Back from the generator builder. They make small diesel and petrol sets and want a panel-mounted controller that starts the set by hand or on a remote contact, shows its readings, and stops it on a fault. They would take 20,000 a year.

**Panel.** The cabinet stands apart from the engine. Its door is flat steel, 1 to 3 mm, already punched 67 x 67 mm; the unit goes in from the front. Face no more than 90 mm square. Depth no more than 60 mm behind the panel's front, connections included, wire bends extra. Mass under 300 g.

**Surroundings.** Front IP54, rear dry, -20 to 55 °C. Readings must show in an unlit plant room. Keys are worked in gloves, at 5 N or less.

**Battery side.** 12 or 24 V starter battery, 9 to 32 V. The supply can vanish for 40 ms when the starter engages, and the unit must not reset. It may draw 4 W. It switches the fuel valve and the starter relay, 4 A each, and two spare circuits of 2 A.

**Generator side.** Up to 250 V AC, 50 or 60 Hz, and a current transformer with a 5 A secondary. The generator's voltage terminals must withstand 1.5 kV for a minute against the battery side.

**Wiring.** Their loom has sixteen wires of up to 2.5 mm². A fitter must exchange the unit without undoing single wires, and must not be able to cross the generator and battery sides. Their RS485 service lead ends in a three-pole, 3.81 mm plug.

**Fire.** Any plastic housing must be UL 94 V-0.

**Cost.** 30 euros ex works, tested. We have the usual set-up: board assembly, coating and test in house, and regular suppliers of castings, cable sets, turned parts, mouldings, printed films, sheet metal, rubber and catalogue components.

The designer's answer:

**What a 67 mm hole has to carry**

All four outputs together draw 12 A in cranking and 8 A afterwards. I size the feed for 15 A and 10 A, with 5 A each for fuel and starter and 2.5 A for each spare circuit. The largest mechanical load comes from the fitter. Pluggable terminals let the loom come off whole, but at 8 N a pole an eight-pole plug needs a 64 N push, and 48 N to pull it out.

**A face with the keys below the digits**

Keys in a row beside the display would take 36.6 mm for the digits and 3 x 18 mm for the keys. That is 90.6 mm before any frame, so it is too wide. I stack them instead: digits on top, ten lit icons in the middle, three round keys below. The page key sits beside the digits.

A liquid crystal display turns sluggish at -20 °C and needs a backlight. Red LED digits need neither warmth nor light and take 0.2 W.

Separate rubber keys would each need a seal. One unbroken PET film, 0.26 mm thick with print and adhesive, covers everything. Its keys are embossed 0.4 mm, so that their undersides just meet the stems of ordinary tactile switches. The bezel is sunk 0.4 mm over a 16 mm circle round each key, which leaves the film free to bend. Ribs between the light wells end 0.1 mm above the display board and keep each icon's light to itself.

**Two boards, 25 mm apart**

A single board would be shallower. But the lower legs of the round keys' switches lie 21.75 mm below centre, and the terminal pins lie at 22 mm. The headers would have to move inward, onto the room for the relays. So digits, lamps, keys and logic go on a display board, and terminals, relays and supply on a power board.

The current transformer stands 18 mm high between them. Spacers of 25 mm leave 7 mm above it for parts on the display board's back.

A third board for the generator's inputs would ease the insulation. The stack already reaches 50.4 mm behind the panel's front, so 9.6 mm is left. A socket of 7.5 mm, a header of 2.5 mm and a 1.6 mm board need 11.6 mm.

**Fixings in the corners of the cutout**

The case is 65.5 mm wide, which leaves 0.75 mm a side in the cutout. Brackets fixed to its sides would not pass it. I hollow the case's corners and put an M3 screw in each corner of the cutout.

Each screw runs into a flanged brass insert in the bezel. The flange lands on the panel's front and a stamped steel clamp bears on its back. The panel is pinched between metal, so the tightening force stays out of the plastic. The inserts' grip in the bezel carries only the gasket's push and up to 27 N from a plug (64 N x 53.5 / 63 / 2). With 1 to 3 mm sheet, 4.5 to 3 mm of thread engages.

The flanges also set the gasket's squeeze. It is 2.2 mm high when free and 1.6 mm when the flanges land, so it is squeezed by 27% however hard the screws are turned.

**Backing the board against the plugs**

The power board hangs on four spacers, 54 mm apart across the face. Between them, two legs of the bezel stand on the board near each header. If a pair took the whole 64 N, each tip of about 6 mm² would see 5 MPa. Ledges and towers in the case back the board against the pull.

Coding keys stand at different poles in the two plugs and headers. A crossed plug butts its key against the header's.

**Housing: two mouldings**

A zinc case would weigh about 150 g (0.0148 m² x 1.5 mm x 6.7 g/cm³), half the limit. Aluminium is light enough, but a metal case beside generator terminals needs a protective earth. PC-ABS V0 needs none and comes to about 25 g.

At 20,000 a year both pieces are injection moulded. That asks for even walls, draft on the deep case, and slides for vents, windows and barbs. The bezel is fed through a disc in the auto key's opening. The disc is drilled out, so no scar lies on the show face or under the gasket.

The gasket is compression moulded in NBR. The clamps are stamped from 1.5 mm DC01 steel and zinc plated. The labels are die cut.

**Copper, gaps and supply**

The battery feed needs an estimated 0.4 mm² of copper. On two layers of 70 µm that is a pour 2.9 mm wide. The display board needs four layers for its fine tracks but no heavy copper. Keeping the two apart serves the cost, and so do catalogue terminals, switches and relays.

A linear 5 V regulator would draw 19 W at 32 V (3 W / 5 V x 32 V), so a step-down converter does the work. The 3 W of heat leaves through walls and vents. By the walls alone the rise is about 20 K (3 W / 0.0148 m² / 10 W/m²K).

A 1.6 mm slot in the power board separates the generator's neutral from the current transformer's terminals.

**Order of assembly**

1. Populate, solder and coat both boards.
2. Melt the inserts into the bezel. Lay the display board between the legs and clamp it with the spacers' thread-forming studs.
3. Plug on the power board.
4. Push on the case until four hooks catch, then drive four M2.5 screws through case and board into the spacers.
5. Press on the film and test.
6. Add gasket, labels, panel fixings and plugs.

**Check against the brief**

- Cutout 67 mm: met at nominal size only. The case's centring ribs measure 66.8 mm and fitted plugs 66.4 mm. That is tight, so a burred or undersized hole will need a file. The 0.2 mm left must cover the tolerances of moulding and punching, so the builder has to state his smallest hole, and the ribs must be lowered to suit it before the mould is released.
- Panel 1 to 3 mm: met.
- Face: met, about 79 mm over the stretched gasket.
- Depth: met, 50.4 mm with plugs.
- Mass: met. The specification allows 250 g and the pieces add up to about 170 g. That leaves 130 g below the limit for the relays and the larger reservoir, which aren't drawn.
- Front IP54: to be tested. The rear is vented and not sealed.
- -20 to 55 °C: to be tested.
- Display in the dark: met, digits and icons are lit.
- Start by hand or remote contact, readings, stop on a fault: not shown by the model. Circuit and software must be proved on a generator set before release.
- Key force: to be tested, estimated at 3 N through the film. Whether a gloved finger hits one 10.5 mm key without its neighbour, 18 mm away, must be tried too.
- 9 to 32 V and 4 W: designed for 8 to 36 V and 3 W, to be tested.
- 40 ms without supply: missed at full load. The 1500 µF reservoir gives 0.081 J between 12 and 6 V, which is 27 ms at 3 W. It lasts 40 ms only at 2 W or less, and from 9 V only at 0.8 W, so the load in cranking must be measured. Before the power board is released, the reservoir must grow to at least 5340 µF (2 x 3 W x 0.04 s / (81 - 36) V²), plus allowances for its tolerance and for the drop of the diode that keeps it from draining into the starter, and whether that fits between the boards has to be worked out.
- Output currents: designed for 5 and 2.5 A, to be tested hot.
- Generator and current inputs: designed for 276 V, 10 to 70 Hz and 5 A, to be tested.
- 1.5 kV: to be tested. The generator's terminals should keep 6 mm from the battery's circuit. The current loop comes within an estimated 2.3 mm of it and relies on the external transformer's insulation and the coating.
- Sixteen wires, exchange, no crossing: met, with two coded eight-pole plugs and four clamp screws. The set must be stopped and its current transformer shorted before a plug is pulled. An open secondary can give a fatal shock, so no unit may be released for use until the builder has fitted a protector across it, on the loom's side of the plug, that shorts it when its voltage rises.
- RS485 lead: met, with a three-pole socket in a well of the back.
- V-0: to be confirmed. The grade is V-0, but ribs and leg tips are only about 1 mm thick, and the case's mouth thins to 0.7 mm at the rim. The grade's listing must cover that, or the rim must be thickened.
- 30 euros: not costed. The split boards, catalogue parts and snap-on case serve it.

Two more weak spots remain. A plug's push bends the power board by an estimated 0.15 mm, still to be tested. And the module breaks no short circuit itself: the installer must fuse the battery lead and each output. The protector and the fuses sit in the builder's loom, so the model doesn't have them. I pack a sheet with each unit that shows where they go, forbids running the set without them, and repeats what must be done before a plug is pulled. The reservoir is still 1500 µF and, like the relays, isn't drawn in the model.

design.py (build123d, millimetres) builds the pieces and their assembly, and ends with product, the parts list, where each made piece names the folder of its shop programs. Its other words: bodies: what moves as one, the first standing still; joins: how the copies of a body hold; joints: a tree, each at 0 in the pose drawn; after: joints that move first; flexible: thin and springy; stops: copies that meet at the end of a range; order: each copy with the way it comes from, and how far; show: about six seconds of the product at work; stands: false if it is held, hung or bolted down; mounted: what a wall, door or bench holds; part_of: the larger machine; yearly: how many are made in a year; spec: the ratings, loads, sizes and flows of such a product; tools: tool points with their payload; harnesses: wires and cables with their ends, holds and runs, cut to length.

FILE: design.py
"""Pieces are drawn as the operator sees the face: x to the right, y up, z toward the operator."""
from math import radians, sqrt, tan

from build123d import *


DRAFT = 1
PLAY = 0.1
ON, UNDER = (Align.CENTER, Align.CENTER, Align.MIN), (Align.CENTER, Align.CENTER, Align.MAX)

# Bezel; its z = 0 is the edge that bears on the gasket
BEZEL, BEZEL_H, BEZEL_R, BEZEL_WALL, BEZEL_DRAFT = 77, 8, 6.5, 1.8, 2
CREST, SIDE_FALL, CREST_R, SHOULDER_R = 65, 1.2, 4, 1.2
RECESS, RECESS_DEPTH, RECESS_R = 63, 1.2, 0.6
FACE_Z = BEZEL_H - RECESS_DEPTH
UNDER_Z = FACE_Z - BEZEL_WALL
COLLAR, RIB, ROOT_R, LIP_L, LIP_H = 60, 1.1, 0.5, 40, 4
HOOK_W, HOOK_TIP, BARB, BARB_H = 9, 1.1, 0.6, 2
BOSS_D, PILOT_D, PILOT_L = 5.2, 2, 6.4
LEG_AT, LEG, LEG_WEB = (9, 28), (4.6, 1.7), 1.6
CUTOUT = 67
FIXING_AT, FIXING_BOSS_D, INSERT_D, INSERT_L, FLANGE_T = 31.5, 7, 4, 6.5, 0.8  # in the cutout's corners
GASKET_STOP = 1.6  # the inserts' flanges land on the panel with the gasket squeezed by 27%

# Face
OVERLAY, EMBOSS = 62.6, 0.4
FILM = 0.26
KEY_D, KEY_TOP_D, KEY_PITCH, KEY_Y = 10.5, 8.5, 18, -19.5
PAGE_KEY, PAGE_KEY_R, PAGE_AT = 9.5, 2, (20.4, 17.4)
KEY_FREE, KEY_RELIEF, KEY_HOLE, PAGE_HOLE = 16, 0.4, 12, 7  # the bezel is sunk round each key, so the overlay bends freely
KEYS = {"manual": (-KEY_PITCH, KEY_Y), "auto": (0, KEY_Y), "stop": (KEY_PITCH, KEY_Y), "page": PAGE_AT}
ROUND_KEYS = list(KEYS.values())[:3]
ICONS_AT, ICON_PITCH, ICON_COUNT = (1, -1), (11.5, 8.6), (5, 2)
MODE_LAMPS = [(x, y + side * 4.7) for x, y in ROUND_KEYS for side in (1, -1)]  # two light each key from behind
DISPLAY, DISPLAY_AT = (36.6, 14, 7.2), (-5.5, 18)

# Case; its z = 0 is the rim. It passes the 67 x 67 panel cutout
CASE, CASE_H, CASE_WALL, CASE_DRAFT = 65.5, 41.5, 1.5, 1.25
CORNER, CORNER_HOLLOW, CORNER_R, BACK_R = 7, 0.7, 2.5, 0.6
VENT_W, VENT_L, VENT_PITCH, VENTS, VENT_Z = 1.8, 13.5, 7, 5, -18.3
TOP_VENTS = 3  # none lies over the generator terminals
WINDOW_W, WINDOW_H, WINDOW_Y, WINDOW_TOP = 2.2, 3.5, 9.7, -9
RIM_GAP = 0.3  # the case seats on the power board, so rim and barbs stand clear
MOUTH_WALL, MOUTH_L, LEAD_IN = 1.3, 13, 0.6
CENTRING_AT, CENTRING_L = 20, 4.5
SCREW_WELL, TOWER_WALL, GATE_DIMPLE, SPRUE_R = (6, 6, 2), 1.2, (9, 0.6), 2
GATE_X = -20.5  # on the bare back, beside the wiring label

# Gasket, labels, panel fixings
GASKET_LIP, GASKET_H = 0.7, 3
GASKET_T, GASKET_BORE, GASKET_GRIP, BEAD_W, BEAD_H = 1.5, 72.4, 0.25, 1.3, 0.7  # 40 Shore A
LABEL_T = 0.1
SERIAL_LABEL, SERIAL_AT = (22.5, 11, 1.5), (-1.8, -32.2)
STICKER_D, STICKER_AT = 10, (16.8, -31.8)
WIRING_LABEL = (30, 30, 1.5)
CLAMP_T, CLAMP_THREAD, WASHER_D, WASHER_T = 1.5, 3, 7, 0.5  # for panels of 1 to 3 mm
SCREW_L, NECK_D, NECK_L = 8, 2.2, 3.5
CLAMP_OUTLINE = [(4.5, 4.5, 2), (-6, 4.5, 1), (-6, 1.5, 1), (-2.6, -2.6, 8), (1.5, -6, 1), (4.5, -6, 1)]  # x, y, corner radius

# Boards and what stands on them
BOARD, BOARD_T, BOARD_CORNER, SCREW_HOLE, NOTCH = 59.5, 1.6, 6, 2.7, (4.9, 6, 0.6)
SPACER_AT, SPACER_L, SPACER_AF, SPACER_THREAD, STUD_L = (27, 22), 25, 4, 2.5, 7  # in line with the headers
PITCH, PIN, PIN_HOLE, TAIL = 2.54, 0.64, 1, 3
LINK_AT, LINK_WAYS, SOCKET_H, LINK_ENTRY = (-24.6, 0), 10, 7.5, 5.5
SWITCH, SWITCH_H, SWITCH_LEGS, SWITCH_HOLE = 6, 3.5, (6.5, 4.5), 1.1
STEM_D, STEM_TOP, KEY_TRAVEL = 3.4, 8.5, 0.25
CT, CT_AT, CT_BORE, CT_BORE_Z = (18.2, 10.2, 18), (6.8, 8.4), 5, 9
CT_LEGS, CT_HOLE, CT_LOOP, LOOP_HOLE = 11.8, 1.2, 16, 1.6

# Pluggable terminal blocks, 5.08 pitch; y = 0 is the row of pins, z = 0 the header's mouth
POLES, POLE_PITCH, POLE_PIN, POLE_HOLE, TERMINAL_Y = 8, 5.08, 1, 1.4, 22
PLUG_L, PLUG_OUT, PLUG_BASE, PLUG_TOP = POLES * POLE_PITCH, 10.5, 3.8, -11.2
HEAD_Z, PLUG_BORE, PLUG_BORE_Z, PLUG_BORE_DEPTH, PLUG_SCREW_HEAD = -2.1, 3.7, -6.1, 5, (2, 2)
HEADER_L, HEADER_W, HEADER_H, NOSE = PLUG_L + 2, 8.6, 12, (4.2, 5.4, 8)
LATCH_X, LATCH_Y, LATCH_W = 2.5 * POLE_PITCH, PLUG_BASE - HEADER_W, 3
CODE_R, CODE_SUNK, CODE_RIB, CODED_POLES = 0.6, 0.35, (0.7, 1.1), (1, 6)  # a crossed plug butts its key on the header's
SLOT, SLOT_AT = (13.8, 1.6), (2 * POLE_PITCH, 19.4)  # creepage slot beside the generator's neutral
PORT, PORT_AT, PORT_PITCH, PORT_HOLE, PORT_OFFSET = (7.2, 12.8, 9.2), (25.4, -8), 3.81, 1.2, -0.6  # RS485
PORT_WELL, PORT_WELL_X = (13.4, 13.8, 0.6), 23.4  # takes the plug of the service lead

# Heights above the floor
RIM_Z = PLUG_OUT + CASE_H
POWER_Z = PLUG_OUT + HEADER_H
LOGIC_Z = POWER_Z + BOARD_T + SPACER_L
LOGIC_TOP = LOGIC_Z + BOARD_T


def corners(x, y):
    return GridLocations(2 * x, 2 * y, 2, 2)


def poles():
    return GridLocations(POLE_PITCH, 0, POLES, 1)


def link_pins():
    return GridLocations(PITCH, PITCH, 2, LINK_WAYS)


def display_pins():
    return GridLocations(PITCH, 4 * PITCH, 7, 2)


def case_inside(z):
    """Half the width inside the case's mouth at height z."""
    return CASE / 2 - MOUTH_WALL + z * tan(radians(CASE_DRAFT))


def bezel_roof():
    """The bezel's top: level across the middle, falling to both sides."""
    reach, shoulder = BEZEL / 2, BEZEL_H - SIDE_FALL
    with BuildPart() as body:
        with BuildSketch(Plane.XZ) as roof:
            Polygon((-BEZEL, 0), (BEZEL, 0), (reach, shoulder), (CREST / 2, BEZEL_H),
                    (-CREST / 2, BEZEL_H), (-reach, shoulder), align=None)
            fillet(roof.vertices().group_by(Axis.Y)[-1], CREST_R)
        extrude(amount=BEZEL, both=True)
    return body.part


def shoulder_edges(body, height):
    """Where the skirt meets a roof of that height."""
    sides = [face for face in body.faces() if abs(face.normal_at().Z) < 0.1]
    return [edge for face in sides for edge in face.edges() if edge.center().Z > height - SIDE_FALL - PLAY]


def bezel_outside():
    """The bezel's outer form, with a recess for the overlay."""
    with BuildPart() as body:
        add(bezel_roof())
        with BuildSketch():
            RectangleRounded(BEZEL, BEZEL, BEZEL_R)
        extrude(amount=2 * BEZEL_H, taper=BEZEL_DRAFT, mode=Mode.INTERSECT)
        fillet(shoulder_edges(body, BEZEL_H), SHOULDER_R)
        with BuildSketch(Plane.XY.offset(FACE_Z)):
            RectangleRounded(RECESS, RECESS, RECESS_R)
        extrude(amount=2 * RECESS_DEPTH, taper=-BEZEL_DRAFT, mode=Mode.SUBTRACT)
        with BuildSketch(Plane.XY.offset(FACE_Z)), Locations(*KEYS.values()):
            Circle(KEY_FREE / 2)
        extrude(amount=-KEY_RELIEF, taper=45, mode=Mode.SUBTRACT)
    return body.part


def bezel_room():
    """The back is cored out to an even wall on both sides of a collar."""
    with BuildPart() as room:
        with BuildSketch():
            RectangleRounded(BEZEL - 2 * BEZEL_WALL, BEZEL - 2 * BEZEL_WALL, BEZEL_R - BEZEL_WALL)
        extrude(amount=BEZEL_H, taper=BEZEL_DRAFT)
        add(Pos(Z=-BEZEL_WALL) * bezel_roof(), mode=Mode.INTERSECT)
        fillet(shoulder_edges(room, BEZEL_H - BEZEL_WALL), BEZEL_WALL / 2)
        for z, flare in ((0, 0), (UNDER_Z - ROOT_R, PLAY), (FACE_Z, BEZEL_WALL + ROOT_R)):
            with BuildSketch(Plane.XY.offset(z)):
                Rectangle(COLLAR + 2 * (BEZEL_WALL + flare), COLLAR + 2 * (BEZEL_WALL + flare))
        loft(ruled=True, mode=Mode.SUBTRACT)
        with BuildSketch():
            Rectangle(COLLAR, COLLAR)
        extrude(amount=UNDER_Z, taper=DRAFT)
        fillet(room.edges(Select.LAST).group_by(Axis.Z)[-1], ROOT_R)
    return room.part


def leg():
    """A T-section that backs the power board against the push of a plug."""
    with BuildPart() as post:
        for z in (UNDER_Z, POWER_Z + BOARD_T - RIM_Z):
            less = (UNDER_Z - z) * tan(radians(DRAFT))
            with BuildSketch(Plane.XY.offset(z)), Locations((0, LEG_AT[1])):
                Rectangle(LEG[0] - less, LEG[1] - less)
                Rectangle(LEG_WEB - less, COLLAR / 2 + ROOT_R - LEG_AT[1] - less / 2, align=(Align.CENTER, Align.MIN))
        loft(ruled=True)
    return post.part


def hook():
    """A snap arm with a barb that catches in a window of the case."""
    catch = WINDOW_TOP - RIM_GAP
    tip = catch - BARB_H
    root_x, tip_x = case_inside(0), case_inside(tip)
    with BuildPart() as arm:
        for z, x0, x1, wide in ((0, COLLAR / 2, root_x, HOOK_W), (tip, tip_x - HOOK_TIP, tip_x, HOOK_W - 1)):
            with BuildSketch(Plane.XY.offset(z)), Locations(((x0 + x1) / 2, 0)):
                Rectangle(x1 - x0, wide)
        loft()
        crest = case_inside(WINDOW_TOP) + BARB
        with BuildSketch(Plane.XZ):
            Polygon((tip_x - 0.3, tip), (tip_x, tip), (crest, catch - 0.5), (crest, catch), (tip_x - 0.3, catch), align=None)
        extrude(amount=WINDOW_W / 2 - 2 * PLAY, both=True)
    return arm.part


def make_bezel():
    seat, flange = Plane.XY.offset(LOGIC_TOP - RIM_Z), Plane.XY.offset(FLANGE_T - GASKET_STOP)
    grid_w, grid_h = (pitch * count for pitch, count in zip(ICON_PITCH, ICON_COUNT))
    arm, post = hook(), leg()
    with BuildPart() as bezel:
        add(bezel_outside())
        add(bezel_room(), mode=Mode.SUBTRACT)
        # ribs reach down to the board and keep the light of each icon and key to itself
        with BuildSketch(seat.offset(PLAY)):
            with Locations((0, ICONS_AT[1])):
                Rectangle(grid_w, grid_h + RIB)
            with Locations((0, -LEG_AT[1])), GridLocations(KEY_PITCH, 0, 2, 1):
                Rectangle(RIB, LEG_AT[1], align=(Align.CENTER, Align.MIN))
        extrude(amount=UNDER_Z - seat.origin.Z, taper=-DRAFT / 2)
        with BuildSketch(), Locations(ICONS_AT):
            Rectangle(grid_w + RIB, grid_h + RIB)
        extrude(amount=UNDER_Z, taper=-DRAFT / 2)
        # openings for icons, display and keys
        with BuildSketch(seat):
            with Locations(ICONS_AT), GridLocations(*ICON_PITCH, *ICON_COUNT):
                RectangleRounded(ICON_PITCH[0] - RIB, ICON_PITCH[1] - RIB, 0.4)
            with Locations(DISPLAY_AT):
                Rectangle(DISPLAY[0] + 0.8, DISPLAY[1] + 0.8)
            with Locations(ROUND_KEYS):
                Circle(KEY_HOLE / 2)
            with Locations(PAGE_AT):
                Circle(PAGE_HOLE / 2)
        extrude(amount=BEZEL_H - seat.origin.Z, taper=DRAFT / 2, mode=Mode.SUBTRACT)
        # bosses for the spacers' studs, tied to the collar
        with BuildSketch(seat):
            with corners(*SPACER_AT):
                Circle(BOSS_D / 2)
            with corners(COLLAR / 2 - ROOT_R, SPACER_AT[1]):
                Rectangle(2, 3)
        extrude(amount=UNDER_Z - seat.origin.Z, taper=-DRAFT / 2)
        with Locations(seat), corners(*SPACER_AT):
            Cylinder(PILOT_D / 2, PILOT_L, align=ON, mode=Mode.SUBTRACT)
            Cone(SCREW_HOLE / 2, PILOT_D / 2, 0.5, align=ON, mode=Mode.SUBTRACT)
        # bosses for the inserts of the panel fixings
        with BuildSketch(flange), corners(FIXING_AT, FIXING_AT):
            Circle(FIXING_BOSS_D / 2)
        extrude(amount=FACE_Z - ROOT_R - flange.origin.Z, taper=-DRAFT)
        with BuildSketch(flange), corners(FIXING_AT, FIXING_AT):
            Circle(INSERT_D / 2)
        extrude(amount=INSERT_L - FLANGE_T + 0.7, taper=DRAFT / 2, mode=Mode.SUBTRACT)
        # lips brace the case's mouth, hooks hold it, and a tab lets it on one way round only
        lip = case_inside(0) - COLLAR / 2
        with BuildSketch(), GridLocations(0, COLLAR + lip, 1, 2):
            Rectangle(LIP_L, lip)
        extrude(amount=-LIP_H, taper=BEZEL_DRAFT)
        with BuildSketch(Plane.XY.offset(-LIP_H)), Locations((0, CASE / 2)):
            Rectangle(RIB, CASE_WALL + ROOT_R, align=(Align.CENTER, Align.MAX))
        extrude(amount=LIP_H + FACE_Z - ROOT_R, taper=-DRAFT / 2)
        with PolarLocations(0, 2):
            with GridLocations(0, 2 * WINDOW_Y, 1, 2):
                add(arm)
            with GridLocations(2 * LEG_AT[0], 0, 2, 1):
                add(post)
    return bezel.part


def case_body(inset=0):
    """The case's outer form, or the room inside it: a tapering square with hollowed corners."""
    with BuildPart() as body:
        for z in (-RIM_GAP, inset - CASE_H):
            less = inset - z * tan(radians(CASE_DRAFT))
            hollow_r = CORNER ** 2 / (4 * CORNER_HOLLOW) + CORNER_HOLLOW / 2
            with BuildSketch(Plane.XY.offset(z)) as plan:
                Rectangle(CASE - 2 * less, CASE - 2 * less)
                with PolarLocations((CASE - CORNER) / sqrt(2) - CORNER_HOLLOW + hollow_r, 4, 45):
                    Circle(hollow_r + less, mode=Mode.SUBTRACT)
                fillet(plan.vertices(), CORNER_R - inset)
        loft(ruled=True)
        fillet(body.edges().group_by(Axis.Z)[0], BACK_R)
    return body.part


def case_room():
    """The room inside the case, round all that stands on its back wall."""
    board = Plane.XY.offset(POWER_Z - RIM_Z)
    with BuildPart() as room:
        add(case_body(CASE_WALL))
        # tracks with a lead-in for hooks and lips
        for z, more in ((-RIM_GAP, LEAD_IN), (-RIM_GAP - 3 * LEAD_IN, 0), (-MOUTH_L, 0)):
            with BuildSketch(Plane.XY.offset(z)), PolarLocations(0, 2, angular_range=180):
                Rectangle(2 * (case_inside(z) + more), LIP_L + 2 * (1 + more))
        loft(ruled=True)
        with BuildSketch(Plane.XY.offset(-RIM_GAP)), Locations((0, CASE / 2)):  # notch for the bezel's tab
            Rectangle(2 * RIB, 4 * CASE_WALL)
        extrude(amount=-LIP_H - RIM_GAP, taper=3 * DRAFT)
        # towers are screwed down on the power board, and ledges back it against the pull of a plug
        with BuildSketch(board):
            with corners(SPACER_AT[0] + SCREW_WELL[0] / 2, SPACER_AT[1]):
                RectangleRounded(2 * (SCREW_WELL[0] + TOWER_WALL), SCREW_WELL[1] + 2 * TOWER_WALL, SCREW_WELL[2] + TOWER_WALL)
            with corners(LEG_AT[0], BOARD / 2):
                Rectangle(RIB, 3)
        extrude(amount=-HEADER_H, taper=-DRAFT / 2, mode=Mode.SUBTRACT)
        # the wall follows the RS485 well and the gate's dimple
        with BuildSketch(board.offset(CASE_WALL - PORT[2])), Locations((PORT_WELL_X, PORT_AT[1])):
            RectangleRounded(PORT_WELL[0] + 2 * CASE_WALL, PORT_WELL[1] + 2 * CASE_WALL, 1)
        extrude(amount=PORT[2] - HEADER_H - CASE_WALL, taper=-DRAFT, mode=Mode.SUBTRACT)
        with Locations((GATE_X, 0, CASE_WALL - CASE_H)):
            Cone(GATE_DIMPLE[0] / 2 + CASE_WALL, GATE_DIMPLE[0] / 2, GATE_DIMPLE[1], align=ON, mode=Mode.SUBTRACT)
    return room.part


def make_case():
    back = Plane.XY.offset(-CASE_H)
    with BuildPart() as case:
        add(case_body())
        # ribs centre the case in the cutout
        with BuildSketch(*[plane.offset(side * CENTRING_AT) for plane in (Plane.XZ, Plane.YZ) for side in (1, -1)]):
            half = [(CUTOUT / 2 - PLAY, -RIM_GAP), (CUTOUT / 2 - 2 * PLAY, -CENTRING_L), (CASE / 2 - 1, -2 * CENTRING_L)]
            Polygon(*half, *[(-x, z) for x, z in reversed(half)], align=None)
        extrude(amount=RIB / 2, both=True)
        add(case_room(), mode=Mode.SUBTRACT)
        for count, side in ((VENTS, -1), (TOP_VENTS, 1)):
            with Locations(((count - VENTS) * VENT_PITCH / 2, side * CASE / 2, VENT_Z)), GridLocations(VENT_PITCH, 0, count, 1):
                Box(VENT_W, 4 * CASE_WALL, VENT_L, mode=Mode.SUBTRACT)
        with Locations((0, 0, WINDOW_TOP)), GridLocations(0, 2 * WINDOW_Y, 1, 2):
            Box(CASE, WINDOW_W, WINDOW_H, align=UNDER, mode=Mode.SUBTRACT)
        # the back: openings for the headers and their plugs' latches, wells for the RS485 plug and the screws
        with BuildSketch(back):
            with GridLocations(0, 2 * (TERMINAL_Y + 0.8), 1, 2):
                RectangleRounded(HEADER_L + 0.8, HEADER_W + 1.4, 0.6)
            with corners(LATCH_X, TERMINAL_Y - LATCH_Y):
                RectangleRounded(LATCH_W + 1, 5, 0.6)
        extrude(amount=2 * CASE_WALL, mode=Mode.SUBTRACT)
        with BuildSketch(back), Locations((PORT_WELL_X, PORT_AT[1])):
            RectangleRounded(*PORT_WELL)
        extrude(amount=HEADER_H - PORT[2], taper=DRAFT, mode=Mode.SUBTRACT)
        with BuildSketch(back.offset(HEADER_H - CASE_WALL)), corners(*SPACER_AT):
            RectangleRounded(*SCREW_WELL)
        extrude(amount=-HEADER_H, taper=-DRAFT, mode=Mode.SUBTRACT)
        with Locations(back):
            with Locations((PORT_AT[0] + PORT_OFFSET, PORT_AT[1])):
                Box(PORT[0] + 0.6, PORT[1] + 0.6, HEADER_H / 2, align=ON, mode=Mode.SUBTRACT)
            with corners(*SPACER_AT):
                Cylinder(SCREW_HOLE / 2 + PLAY, HEADER_H, align=ON, mode=Mode.SUBTRACT)
            with Locations((GATE_X, 0)):
                Cone(GATE_DIMPLE[0] / 2, GATE_DIMPLE[0] / 2 - 1, GATE_DIMPLE[1], align=ON, mode=Mode.SUBTRACT)
                Cylinder(SPRUE_R, GATE_DIMPLE[1], align=ON)  # the sprue's stub, clipped level with the back
    return case.part


def overlay_relief(size, depth):
    """A block whose top is the face with its four raised keys."""
    with BuildPart() as relief:
        with BuildSketch():
            RectangleRounded(size, size, RECESS_R)
        extrude(amount=-depth)
        with Locations(ROUND_KEYS):
            Cone(KEY_D / 2, KEY_TOP_D / 2, EMBOSS, align=ON)
        for z, less in ((0, 0), (EMBOSS, KEY_D - KEY_TOP_D)):
            with BuildSketch(Plane.XY.offset(z)), Locations(PAGE_AT):
                RectangleRounded(PAGE_KEY - less, PAGE_KEY - less, PAGE_KEY_R - less / 2)
        loft(ruled=True)
    return relief.part


def make_overlay():
    """One unbroken film; window, symbols and keys are areas of the print on its back."""
    with BuildPart() as overlay:
        add(Pos(Z=FILM) * overlay_relief(OVERLAY, FILM))
        add(overlay_relief(BEZEL, FILM), mode=Mode.SUBTRACT)
    return overlay.part


def make_gasket():
    """An L-section ring: the bead under the bezel's wall seals on the panel, the lip grips the bezel's edge."""
    with BuildPart() as gasket:
        with BuildSketch(Plane.XY.offset(-GASKET_T)):
            RectangleRounded(BEZEL + 2 * GASKET_LIP, BEZEL + 2 * GASKET_LIP, BEZEL_R + GASKET_LIP)
        extrude(amount=GASKET_H)
        fillet(gasket.edges().group_by(Axis.Z)[0], 0.5)
        with BuildSketch():
            RectangleRounded(BEZEL - 2 * GASKET_GRIP, BEZEL - 2 * GASKET_GRIP, BEZEL_R - GASKET_GRIP)
        extrude(amount=GASKET_H, mode=Mode.SUBTRACT)
        with BuildSketch():
            RectangleRounded(GASKET_BORE, GASKET_BORE, BEZEL_R - (BEZEL - GASKET_BORE) / 2)
        extrude(amount=-GASKET_T, mode=Mode.SUBTRACT)
        with BuildSketch(Plane.XY.offset(-GASKET_T)):
            RectangleRounded(BEZEL, BEZEL, BEZEL_R)
            offset(amount=-BEAD_W, mode=Mode.SUBTRACT)
        extrude(amount=-BEAD_H)
        fillet(gasket.edges().group_by(Axis.Z)[0], 0.5)
    return gasket.part


def make_clamp():
    """Bridges a corner of the cutout and pinches the panel on the insert's flange; the case keeps it from turning."""
    with BuildPart() as clamp:
        with BuildSketch() as blank:
            Polygon(*[(x, y) for x, y, _ in CLAMP_OUTLINE], align=None)
            for x, y, radius in CLAMP_OUTLINE:
                fillet(blank.vertices().sort_by_distance((x, y, 0))[0], radius)
            Circle(CLAMP_THREAD / 2, mode=Mode.SUBTRACT)
        extrude(amount=CLAMP_T)
    return clamp.part


def label(size):
    with BuildPart() as film:
        with BuildSketch():
            RectangleRounded(*size)
        extrude(amount=LABEL_T)
    return film.part


def make_serial_label():
    return label(SERIAL_LABEL)


def make_wiring_label():
    return label(WIRING_LABEL)


def make_sticker():
    with BuildPart() as sticker:
        Cylinder(STICKER_D / 2, LABEL_T, align=ON)
    return sticker.part


def board_blank():
    with BuildPart() as board:
        Box(BOARD, BOARD, BOARD_T, align=ON)
        chamfer(board.edges().filter_by(Axis.Z), BOARD_CORNER)
        with corners(*SPACER_AT):
            Hole(SCREW_HOLE / 2)
    return board.part


def make_display_board():
    with BuildPart() as board:
        add(board_blank())
        with BuildSketch(), corners(LEG_AT[0], BOARD / 2):  # the bezel's legs locate the board
            RectangleRounded(*NOTCH)
        extrude(amount=BOARD_T, mode=Mode.SUBTRACT)
        with Locations(DISPLAY_AT), display_pins():
            Hole(PIN_HOLE / 2)
        with Locations(*KEYS.values()), GridLocations(*SWITCH_LEGS, 2, 2):
            Hole(SWITCH_HOLE / 2)
    return board.part


def make_power_board():
    with BuildPart() as board:
        add(board_blank())
        with GridLocations(0, 2 * TERMINAL_Y, 1, 2), poles():
            Hole(POLE_HOLE / 2)
        with Locations(LINK_AT), link_pins():
            Hole(PIN_HOLE / 2)
        with Locations(PORT_AT), GridLocations(0, PORT_PITCH, 1, 3):
            Hole(PORT_HOLE / 2)
        with Locations(CT_AT):
            with GridLocations(CT_LEGS, 0, 2, 1):
                Hole(CT_HOLE / 2)
            with GridLocations(0, CT_LOOP, 1, 2):
                Hole(LOOP_HOLE / 2)
        with BuildSketch(), Locations(SLOT_AT):
            SlotOverall(*SLOT, rotation=90)
        extrude(amount=BOARD_T, mode=Mode.SUBTRACT)
    return board.part


# Bought parts

def make_plug():
    with BuildPart() as plug:
        with BuildSketch(Plane.YZ) as side:
            Polygon((PLUG_BASE, 0), (LATCH_Y, 0), (LATCH_Y, HEAD_Z), (PLUG_TOP, HEAD_Z), (PLUG_TOP, 0.2 - PLUG_OUT),
                    (-6.5, 0.4 - PLUG_OUT), (-5, -PLUG_OUT), (PLUG_BASE, -PLUG_OUT), align=None)
            fillet(side.vertices().group_by(Axis.X)[0], 0.4)
        extrude(amount=PLUG_L / 2, both=True)
        with Locations((0, PLUG_TOP + 2.5, HEAD_Z)):  # trough over the screw tunnels
            Box(PLUG_L - 1.4, 3.8, 1.7, align=UNDER, mode=Mode.SUBTRACT)
        with Locations(Plane.XZ.offset(-PLUG_TOP)), poles():
            with Locations((0, PLUG_BORE_Z)):
                Cylinder(PLUG_BORE / 2 + 0.6, PLUG_BORE_DEPTH, align=UNDER)
                Cylinder(PLUG_BORE / 2, PLUG_BORE_DEPTH, align=UNDER, mode=Mode.SUBTRACT)
            with Locations((0, PLUG_BORE_Z, -PLUG_BORE_DEPTH)):  # the screws are captive; threads, cages and contacts are left out
                Cylinder(*PLUG_SCREW_HEAD, align=ON, mode=Mode.SUBTRACT)
            with Locations((0, PLUG_BORE_Z - 3)):  # test slots
                Box(2, 0.6, 2, align=UNDER, mode=Mode.SUBTRACT)
        with poles():
            Box(*NOSE, align=ON)
            Box(POLE_PIN, POLE_PIN, NOSE[2], align=ON, mode=Mode.SUBTRACT)
            with Locations((0, CODE_SUNK - NOSE[1] / 2)):  # grooves for a coding key
                Cylinder(CODE_R, NOSE[2], align=ON, mode=Mode.SUBTRACT)
            with Locations((0, -0.5, -PLUG_OUT)):  # wire entries
                Box(3.2, 4, 7, align=ON, mode=Mode.SUBTRACT)
        with BuildSketch(*[Plane.YZ.offset(x) for x in (-LATCH_X, LATCH_X)]), Locations((LATCH_Y, 0)):  # latches
            Polygon((-1.6, HEAD_Z), (-0.7, HEAD_Z), (-0.7, 3), (-0.1, 3), (-0.9, 4.8), (-1.6, 4.8), align=None)
        extrude(amount=LATCH_W / 2, both=True)
    return plug.part


def make_plug_screw():
    with BuildPart() as screw:
        Cylinder(*PLUG_SCREW_HEAD, align=ON)
        with Locations((0, 0, PLUG_SCREW_HEAD[1])):
            Box(POLE_PITCH, 0.6, 0.8, align=UNDER, mode=Mode.SUBTRACT)
    return screw.part


def make_header():
    with BuildPart() as header:
        with BuildSketch(Plane.YZ):  # the ridge takes the plug's latches
            Polygon((PLUG_BASE, 0), (PLUG_BASE, HEADER_H), (LATCH_Y, HEADER_H), (LATCH_Y, 3), (LATCH_Y - 0.6, 3),
                    (LATCH_Y, 1), (LATCH_Y, 0), align=None)
        extrude(amount=HEADER_L / 2, both=True)
        Box(PLUG_L - POLE_PITCH + NOSE[0] + 2 * PLAY, NOSE[1] + 2 * PLAY, NOSE[2] + 0.5, align=ON, mode=Mode.SUBTRACT)
        with Locations((0, -CODE_SUNK - NOSE[1] / 2 - PLAY)), poles():  # grooves for a coding key
            Cylinder(CODE_R, NOSE[2], align=ON, mode=Mode.SUBTRACT)
        with Locations((0, 0, 1)), poles():
            Box(POLE_PIN, POLE_PIN, HEADER_H - 1 + TAIL, align=ON)
    return header.part


def make_coding_key():
    """Its foot is wedged in a groove of plug or header, and its rib runs in the groove opposite."""
    with BuildPart() as key:
        Cylinder(CODE_R, NOSE[2], align=ON)
        Box(*CODE_RIB, NOSE[2], align=(Align.CENTER, Align.MAX, Align.MIN))
    return key.part


def make_port():
    with BuildPart() as port:
        with Locations((PORT_OFFSET, 0, -PORT[2])):
            Box(*PORT, align=ON)
            Box(PORT[0] - 1.6, PORT[1] - 1.4, 6.8, align=ON, mode=Mode.SUBTRACT)
        with Locations((0, 0, TAIL)), GridLocations(0, PORT_PITCH, 1, 3):
            Box(0.8, 0.8, PORT[2] - 1 + TAIL, align=UNDER)
    return port.part


def make_link_header():
    """Stacking header, 2.54 pitch."""
    with BuildPart() as header:
        with Locations((0, 0, 0), (0, 0, SPACER_L - SOCKET_H - PITCH - 0.5)):
            Box(2 * PITCH, LINK_WAYS * PITCH, PITCH, align=ON)
        with Locations((0, 0, -TAIL)), link_pins():
            Box(PIN, PIN, TAIL + SPACER_L - SOCKET_H + LINK_ENTRY, align=ON)
    return header.part


def make_link_socket():
    with BuildPart() as socket:
        Box(2 * PITCH, LINK_WAYS * PITCH, SOCKET_H, align=UNDER)
        with GridLocations(2 * PITCH, PITCH, 2, LINK_WAYS):  # solder tails
            Box(2.4, PIN, 0.3, align=UNDER)
        with Locations((0, 0, -SOCKET_H)), link_pins():
            Box(PIN, PIN, LINK_ENTRY + 1, align=ON, mode=Mode.SUBTRACT)
    return socket.part


def make_spacer():
    """Its stud cuts its thread in the bezel and clamps the display board."""
    with BuildPart() as spacer:
        with BuildSketch():
            RegularPolygon(SPACER_AF / 2, 6, major_radius=False, rotation=30)
        extrude(amount=-SPACER_L)
        Cylinder(SPACER_THREAD / 2, STUD_L, align=ON)
        chamfer(spacer.edges().sort_by(Axis.Z)[-1], 0.4)
        with Locations((0, 0, -SPACER_L)):
            Cylinder(SPACER_THREAD / 2, STUD_L, align=ON, mode=Mode.SUBTRACT)
    return spacer.part


def make_display():
    with BuildPart() as display:
        Box(*DISPLAY, align=ON)
        with display_pins():
            Cylinder(PIN / 2, TAIL, align=UNDER)
        with BuildSketch(Plane.XY.offset(DISPLAY[2])), GridLocations(DISPLAY[0] / 5, 0, 5, 1):  # segments
            with GridLocations(0, 4.2, 1, 3):
                Rectangle(3, 0.8)
            with GridLocations(4.2, 4.2, 2, 2):
                Rectangle(0.8, 3.2)
        extrude(amount=-0.1, mode=Mode.SUBTRACT)
    return display.part


def make_switch():
    with BuildPart() as switch:
        Box(SWITCH, SWITCH, SWITCH_H, align=ON)
        with Locations((0, 0, 1)), GridLocations(*SWITCH_LEGS, 2, 2):
            Box(0.6, 0.7, 1 + TAIL, align=UNDER)
        with Locations((0, 0, SWITCH_H)):
            Cylinder(STEM_D / 2 + 0.05, 2 + KEY_TRAVEL, align=UNDER, mode=Mode.SUBTRACT)
    return switch.part


def make_stem():
    with BuildPart() as stem, Locations((0, 0, STEM_TOP)):
        Cylinder(STEM_D / 2, STEM_TOP - SWITCH_H + 2, align=UNDER)
    return stem.part


def make_transformer():
    with BuildPart() as transformer:
        Box(*CT, align=ON)
        fillet(transformer.edges().filter_by(Axis.Y).group_by(Axis.Z)[-1], 8.5)
        with Locations((0, 0, CT_BORE_Z)):
            Cylinder(CT_BORE / 2, CT[1], rotation=(90, 0, 0), mode=Mode.SUBTRACT)
        with GridLocations(CT_LEGS, 0, 2, 1):
            Cylinder(0.45, TAIL, align=UNDER)
    return transformer.part


def make_screw(d, length, head_d, head_h, point):
    with BuildPart() as screw:
        with BuildSketch(Plane.XZ):
            Polygon((0, -length), (d / 2 - point / 2, -length), (d / 2, point - length), (d / 2, 0), (head_d / 2, 0),
                    (head_d / 2, head_h / 2), (0.3 * head_d, head_h), (0, head_h), align=None)
        revolve()
    return screw.part


def make_clamp_screw():
    """Once turned through the tapped clamp, it spins on its neck and keeps clamp and washer captive."""
    with BuildPart() as screw:
        add(make_screw(CLAMP_THREAD, SCREW_L, 5.6, 2.4, 0.4))
        Cylinder(CLAMP_THREAD / 2, NECK_L, align=UNDER, mode=Mode.SUBTRACT)
        Cylinder(NECK_D / 2, NECK_L, align=UNDER)
    return screw.part


def make_insert():
    """The flange bears on the panel's front, so the screw's pull stays in metal."""
    with BuildPart() as insert:
        Cylinder(INSERT_D / 2, INSERT_L, align=UNDER)
        Cylinder(FIXING_BOSS_D / 2, FLANGE_T, align=UNDER)
        Hole(CLAMP_THREAD / 2)
    return insert.part


def make_washer():
    with BuildPart() as washer:  # a wave washer, drawn pressed flat
        Cylinder(WASHER_D / 2, WASHER_T, align=ON)
        Hole(CLAMP_THREAD / 2 + PLAY)
    return washer.part


# Places. The top of the face points to +x
FACE = Rot(Z=-90)
RIM = FACE * Pos(Z=RIM_Z)
LOGIC, POWER = FACE * Pos(Z=LOGIC_Z), FACE * Pos(Z=POWER_Z)
BOTTOM_WALL = RIM * Pos(Y=-CASE / 2) * Rot(X=90 + CASE_DRAFT)
TERMINALS = [FACE * Rot(Z=turn) * Pos(0, -TERMINAL_Y, PLUG_OUT) for turn in (0, 180)]
CODES = [Pos((pole - (POLES - 1) / 2) * POLE_PITCH, CODE_SUNK - NOSE[1] / 2) for pole in CODED_POLES]
PLUG_KEYS = [place * code for place, code in zip(TERMINALS, CODES)]
HEADER_KEYS = [place * code * Pos(Y=-2 * CODE_SUNK - PLAY) * Rot(Z=180) for place, code in zip(TERMINALS, reversed(CODES))]
FIXINGS = [RIM * Rot(Z=turn) * Pos(FIXING_AT, FIXING_AT, -GASKET_STOP) for turn in (0, 90, 180, 270)]
SWITCHES = [LOGIC * Pos(x, y, BOARD_T) for x, y in KEYS.values()]

if __name__ == "__main__":
    plug, plug_screw, header = make_plug(), make_plug_screw(), make_header()
    switch, stem, spacer, insert, clamp = make_switch(), make_stem(), make_spacer(), make_insert(), make_clamp()
    spacer_screw, clamp_screw = make_screw(SPACER_THREAD, SCREW_L, 5, 2.1, 0.3), make_clamp_screw()
    washer, coding_key = make_washer(), make_coding_key()
    in_bore = Pos(0, PLUG_TOP + PLUG_BORE_DEPTH, PLUG_BORE_Z) * Rot(X=90)
    assembly = Compound(children=[
        RIM * make_bezel(),  # Bezel-1
        RIM * make_case(),  # Case-1
        RIM * Pos(Z=FACE_Z) * make_overlay(),  # Overlay-1
        RIM * make_gasket(),  # Panel gasket-1
        LOGIC * make_display_board(),  # Display board-1
        LOGIC * Pos(*DISPLAY_AT, BOARD_T) * make_display(),  # LED display-1
        LOGIC * Pos(LINK_AT) * make_link_socket(),  # Board socket-1
        *[place * switch for place in SWITCHES],  # Key switch
        *[place * stem for place in SWITCHES],  # Key stem
        *[LOGIC * place * spacer for place in corners(*SPACER_AT)],  # Spacer
        *[POWER * place * Pos(Z=-CASE_WALL) * Rot(X=180) * spacer_screw for place in corners(*SPACER_AT)],  # Spacer screw
        POWER * make_power_board(),  # Power board-1
        POWER * Pos(*LINK_AT, BOARD_T) * make_link_header(),  # Stacking header-1
        POWER * Pos(*CT_AT, BOARD_T) * make_transformer(),  # Current transformer-1
        POWER * Pos(PORT_AT) * make_port(),  # RS485 socket-1
        *[place * header for place in TERMINALS],  # Terminal header
        *[place * plug for place in TERMINALS],  # Terminal plug
        *[place * pole * in_bore * plug_screw for place in TERMINALS for pole in poles()],  # Terminal screw
        *[place * coding_key for place in PLUG_KEYS + HEADER_KEYS],  # Coding key
        *[place * Rot(X=180) * insert for place in FIXINGS],  # Insert
        *[place * Pos(Z=-CLAMP_T) * clamp for place in FIXINGS],  # Panel clamp
        *[place * Pos(Z=-CLAMP_T - WASHER_T) * washer for place in FIXINGS],  # Spring washer
        *[place * Pos(Z=-CLAMP_T - WASHER_T) * Rot(X=180) * clamp_screw for place in FIXINGS],  # Clamp screw
        BOTTOM_WALL * Pos(SERIAL_AT) * make_serial_label(),  # Serial label-1
        BOTTOM_WALL * Pos(STICKER_AT) * make_sticker(),  # Inspection sticker-1
        RIM * Pos(Z=-CASE_H - LABEL_T) * make_wiring_label(),  # Wiring label-1
    ])


def copies(name, last, first=1):
    return [f"{name}-{n}" for n in range(first, last + 1)]


def point(x, y, z):
    """A point of the face in the product's frame."""
    return list((FACE * Pos(x, y, z)).position)


UP, DOWN = [0, 0, 1], [0, 0, -1]
PLUG_NAME = "pluggable terminal block plug 5.08 mm 8-pole, 2.5 mm2, 320 V 16 A"
SWITCH_NAME = "tactile switch 6 x 6 x 8.5, 1.3 N, 0.25 mm travel, 12 V 50 mA"
GREEN, CHARCOAL = "#4fae78 plastic", "#404145 plastic"

product = {
    "name": "Generator auto start controller",
    "yearly": 20000,
    "part_of": "generator set",
    "pieces": {
        "Bezel": {"folder": "bezel", "material": "PC-ABS V0", "finish": CHARCOAL},
        "Case": {"folder": "case", "material": "PC-ABS V0", "finish": CHARCOAL},
        "Overlay": {"folder": "overlay", "material": "PET", "finish": "#403c3e clear", "flexible": True},
        "Panel gasket": {"folder": "gasket", "material": "rubber NBR", "finish": "#3a3b3d rubber"},
        "Display board": {"folder": "display_board", "material": "FR4"},
        "Power board": {"folder": "power_board", "material": "FR4"},
        "Panel clamp": {"folder": "clamp", "material": "steel DC01", "finish": "zinc steel"},
        "Serial label": {"folder": "serial_label", "material": "PET", "finish": "white plastic"},
        "Inspection sticker": {"folder": "sticker", "material": "PET", "finish": "white plastic"},
        "Wiring label": {"folder": "wiring_label", "material": "PET", "finish": "white plastic"},
        "LED display": {"bought": "LED display, 5 digits 0.36 in, high-efficiency red, common cathode, 0.2 W", "finish": "black plastic", "grams": 5},
        "Key switch": {"bought": SWITCH_NAME, "finish": "black plastic", "grams": 0.25},
        "Key stem": {"bought": SWITCH_NAME, "finish": "black plastic", "grams": 0.05},
        "Board socket": {"bought": "socket strip 2.54 mm 2 x 10, surface mount", "finish": "black plastic", "grams": 1.5},
        "Stacking header": {"bought": "stacking pin header 2.54 mm 2 x 10", "finish": "black plastic", "grams": 2.5},
        "Current transformer": {"bought": "current sensing transformer 5 A : 5 mA, 5 mm window", "finish": "black plastic", "grams": 7},
        "RS485 socket": {"bought": "pluggable terminal block header 3.81 mm 3-pole", "material": "PA6", "finish": GREEN, "grams": 1},
        "Terminal header": {"bought": "pluggable terminal block header 5.08 mm 8-pole, 320 V 16 A", "material": "PA6", "finish": GREEN, "grams": 4},
        "Terminal plug": {"bought": PLUG_NAME, "material": "PA6", "finish": GREEN, "grams": 10},
        "Terminal screw": {"bought": PLUG_NAME, "finish": "zinc steel", "grams": 0.2},
        "Coding key": {"bought": "coding key for pluggable terminal blocks 5.08 mm", "material": "PA6", "finish": "red plastic", "grams": 0.02},
        "Spacer": {"bought": "hexagon spacer 4 AF x 25 mm, M2.5 inside, thread-forming stud 2.5 x 7 for plastics",
                   "finish": "zinc steel", "grams": 2.7,
                   "threads": [{"male": True, "d": SPACER_THREAD, "pitch": -1.1, "from": [0, 0, 0], "to": [0, 0, STUD_L]},
                               {"male": False, "d": SPACER_THREAD, "pitch": 0.45, "from": [0, 0, -SPACER_L], "to": [0, 0, STUD_L - SPACER_L]}]},
        "Spacer screw": {"bought": "ISO7045 M2.5x8"},
        "Insert": {"bought": "flanged heat-set insert M3, knurled, flange 7 mm", "material": "brass C360", "finish": "brass", "grams": 0.5,
                   "threads": [{"male": False, "d": CLAMP_THREAD, "pitch": 0.5, "from": [0, 0, 0], "to": [0, 0, -INSERT_L]}]},
        "Spring washer": {"bought": "DIN137 M3"},
        "Clamp screw": {"bought": "captive pan head screw M3 x 8 with waisted shank, cross recess", "finish": "zinc steel", "grams": 0.7,
                        "threads": [{"male": True, "d": CLAMP_THREAD, "pitch": 0.5, "from": [0, 0, -NECK_L], "to": [0, 0, -SCREW_L]}]},
    },
    "bodies": {"housing": ["Bezel-1"], **{f"{key} stem": [stem] for key, stem in zip(KEYS, copies("Key stem", 4))}},
    "joins": [
        ["Case-1", "Bezel-1", "snap"],
        ["Overlay-1", "Bezel-1", "glue"],
        ["Panel gasket-1", "Bezel-1", "press"],  # stretched over the edge by hand, and drawn unstretched
        *[[insert, "Bezel-1", "press"] for insert in copies("Insert", 4)],  # knurled and melted in
        *[[part, "Display board-1", "solder"] for part in ["LED display-1", "Board socket-1", *copies("Key switch", 4)]],
        *[[part, "Power board-1", "solder"]
          for part in ["Stacking header-1", "Current transformer-1", "RS485 socket-1", *copies("Terminal header", 2)]],
        *[[f"Terminal plug-{n}", f"Terminal header-{n}", "snap"] for n in (1, 2)],
        *[[key, part, "press"] for key, part in zip(copies("Coding key", 4), copies("Terminal plug", 2) + copies("Terminal header", 2))],
        *[[sticker, "Case-1", "glue"] for sticker in ("Serial label-1", "Inspection sticker-1", "Wiring label-1")],
    ],
    "joints": [{"name": key, "type": "slide", "on": "housing", "moves": f"{key} stem", "at": point(x, y, LOGIC_TOP + SWITCH_H),
                "axis": DOWN, "range": [0, KEY_TRAVEL]} for key, (x, y) in KEYS.items()],
    "stops": [{"joint": key, "at": KEY_TRAVEL, "between": [f"Key stem-{n}", f"Key switch-{n}"]} for n, key in enumerate(KEYS, 1)],
    "order": [
        {"put": ["Bezel-1"]},
        {"put": copies("Insert", 4), "from": DOWN, "travel": 20},
        {"group": "display", "steps": [
            {"put": ["Display board-1"]},
            {"put": ["Board socket-1"], "from": DOWN, "travel": 10},
            {"put": ["LED display-1"], "from": UP, "travel": 10},
            *[{"put": [f"Key switch-{n}", f"Key stem-{n}"], "from": UP, "travel": 15} for n in range(1, 5)]]},
        {"put": ["@display"], "from": DOWN, "travel": 45},
        {"put": copies("Spacer", 4), "from": DOWN, "travel": 40},
        {"group": "power", "steps": [
            {"put": ["Power board-1"]},
            {"put": ["Stacking header-1", "Current transformer-1"], "from": UP, "travel": 10},
            {"put": ["RS485 socket-1", *copies("Terminal header", 2)], "from": DOWN, "travel": 10},
            {"put": copies("Coding key", 4, 3), "from": DOWN, "travel": 15}]},
        {"put": ["@power"], "from": DOWN, "travel": 35},
        {"put": ["Case-1"], "from": DOWN, "travel": 80},
        {"put": copies("Spacer screw", 4), "from": DOWN, "travel": 25},
        {"put": ["Overlay-1"], "from": UP, "travel": 25},
        {"put": ["Panel gasket-1"], "from": DOWN, "travel": 50},
        {"put": ["Serial label-1", "Inspection sticker-1"], "from": [-1, 0, 0], "travel": 15},
        {"put": ["Wiring label-1"], "from": DOWN, "travel": 90},
        {"put": copies("Panel clamp", 4), "from": DOWN, "travel": 45},
        {"put": copies("Spring washer", 4), "from": DOWN, "travel": 45},
        {"put": copies("Clamp screw", 4), "from": DOWN, "travel": 50},
        *[step for n in (1, 2) for step in (
            {"group": f"plug {n}", "steps": [
                {"put": [f"Terminal plug-{n}", *copies("Terminal screw", n * POLES, (n - 1) * POLES + 1)]},
                {"put": [f"Coding key-{n}"], "from": UP, "travel": 15}]},
            {"put": [f"@plug {n}"], "from": DOWN, "travel": 100})],
    ],
    "harnesses": [{  # the one wire inside: the primary turn of the current transformer
        "name": "Current loop", "after": "Current transformer-1",
        "ends": {"in": {"board": "Power board-1", "ref": "W1"}, "out": {"board": "Power board-1", "ref": "W2"}},
        "runs": [{"via": ["in", 29, *[point(CT_AT[0], CT_AT[1] + y, POWER_Z + BOARD_T + CT_BORE_Z) for y in (CT[1] / 2, -CT[1] / 2)], "out"],
                  "dressed": True}],
        "wires": [["CT1>CT2", "in.1", "out.1", "AWG18 PTFE red", 5]]}],
    "spec": {
        "size": [78, 78, 60], "watts": 3, "watts_lost": 3, "cooling": "AN",
        "volts": 24, "amps": 15,  # 8 to 36 V DC; outputs of 5, 2.5 and 2.5 A, and 5 A more for the seconds of cranking
        "ka": 1,  # what the battery can give; the installer's fuses in the battery and output leads break it
        "hz": 50, "bil_kv": 4,  # of the generator input, 30 to 276 V at 10 to 70 Hz
        "grams": 250,
        "ip": 54,  # from the front only, once mounted; the back is vented
        "mates": [["Case-1", "panel cutout 67 x 67"], ["Insert-1", "M3"],
                  ["Terminal header-1", "pluggable terminal 5.08"], ["Terminal header-2", "pluggable terminal 5.08"],
                  ["RS485 socket-1", "pluggable terminal 3.81"]],
        "loads": [{"on": "Terminal header-1", "newtons": 8 * POLES, "way": UP},  # a plug pushed in, and one pulled out
                  {"on": "Terminal header-2", "newtons": 6 * POLES, "way": DOWN}],
        "swap": {"pull": UP, "grip": "Bezel-1", "release": "four clamp screws and two plugs", "live": False, "tools": True},
    },
    "show": [{"light": True, "seconds": 1},
             *[{"move": {key: travel}, "seconds": 0.6} for key in ("auto", "manual", "page", "stop") for travel in (KEY_TRAVEL, 0)]],
    "stands": False,
    "mounted": ["Bezel-1"],
}
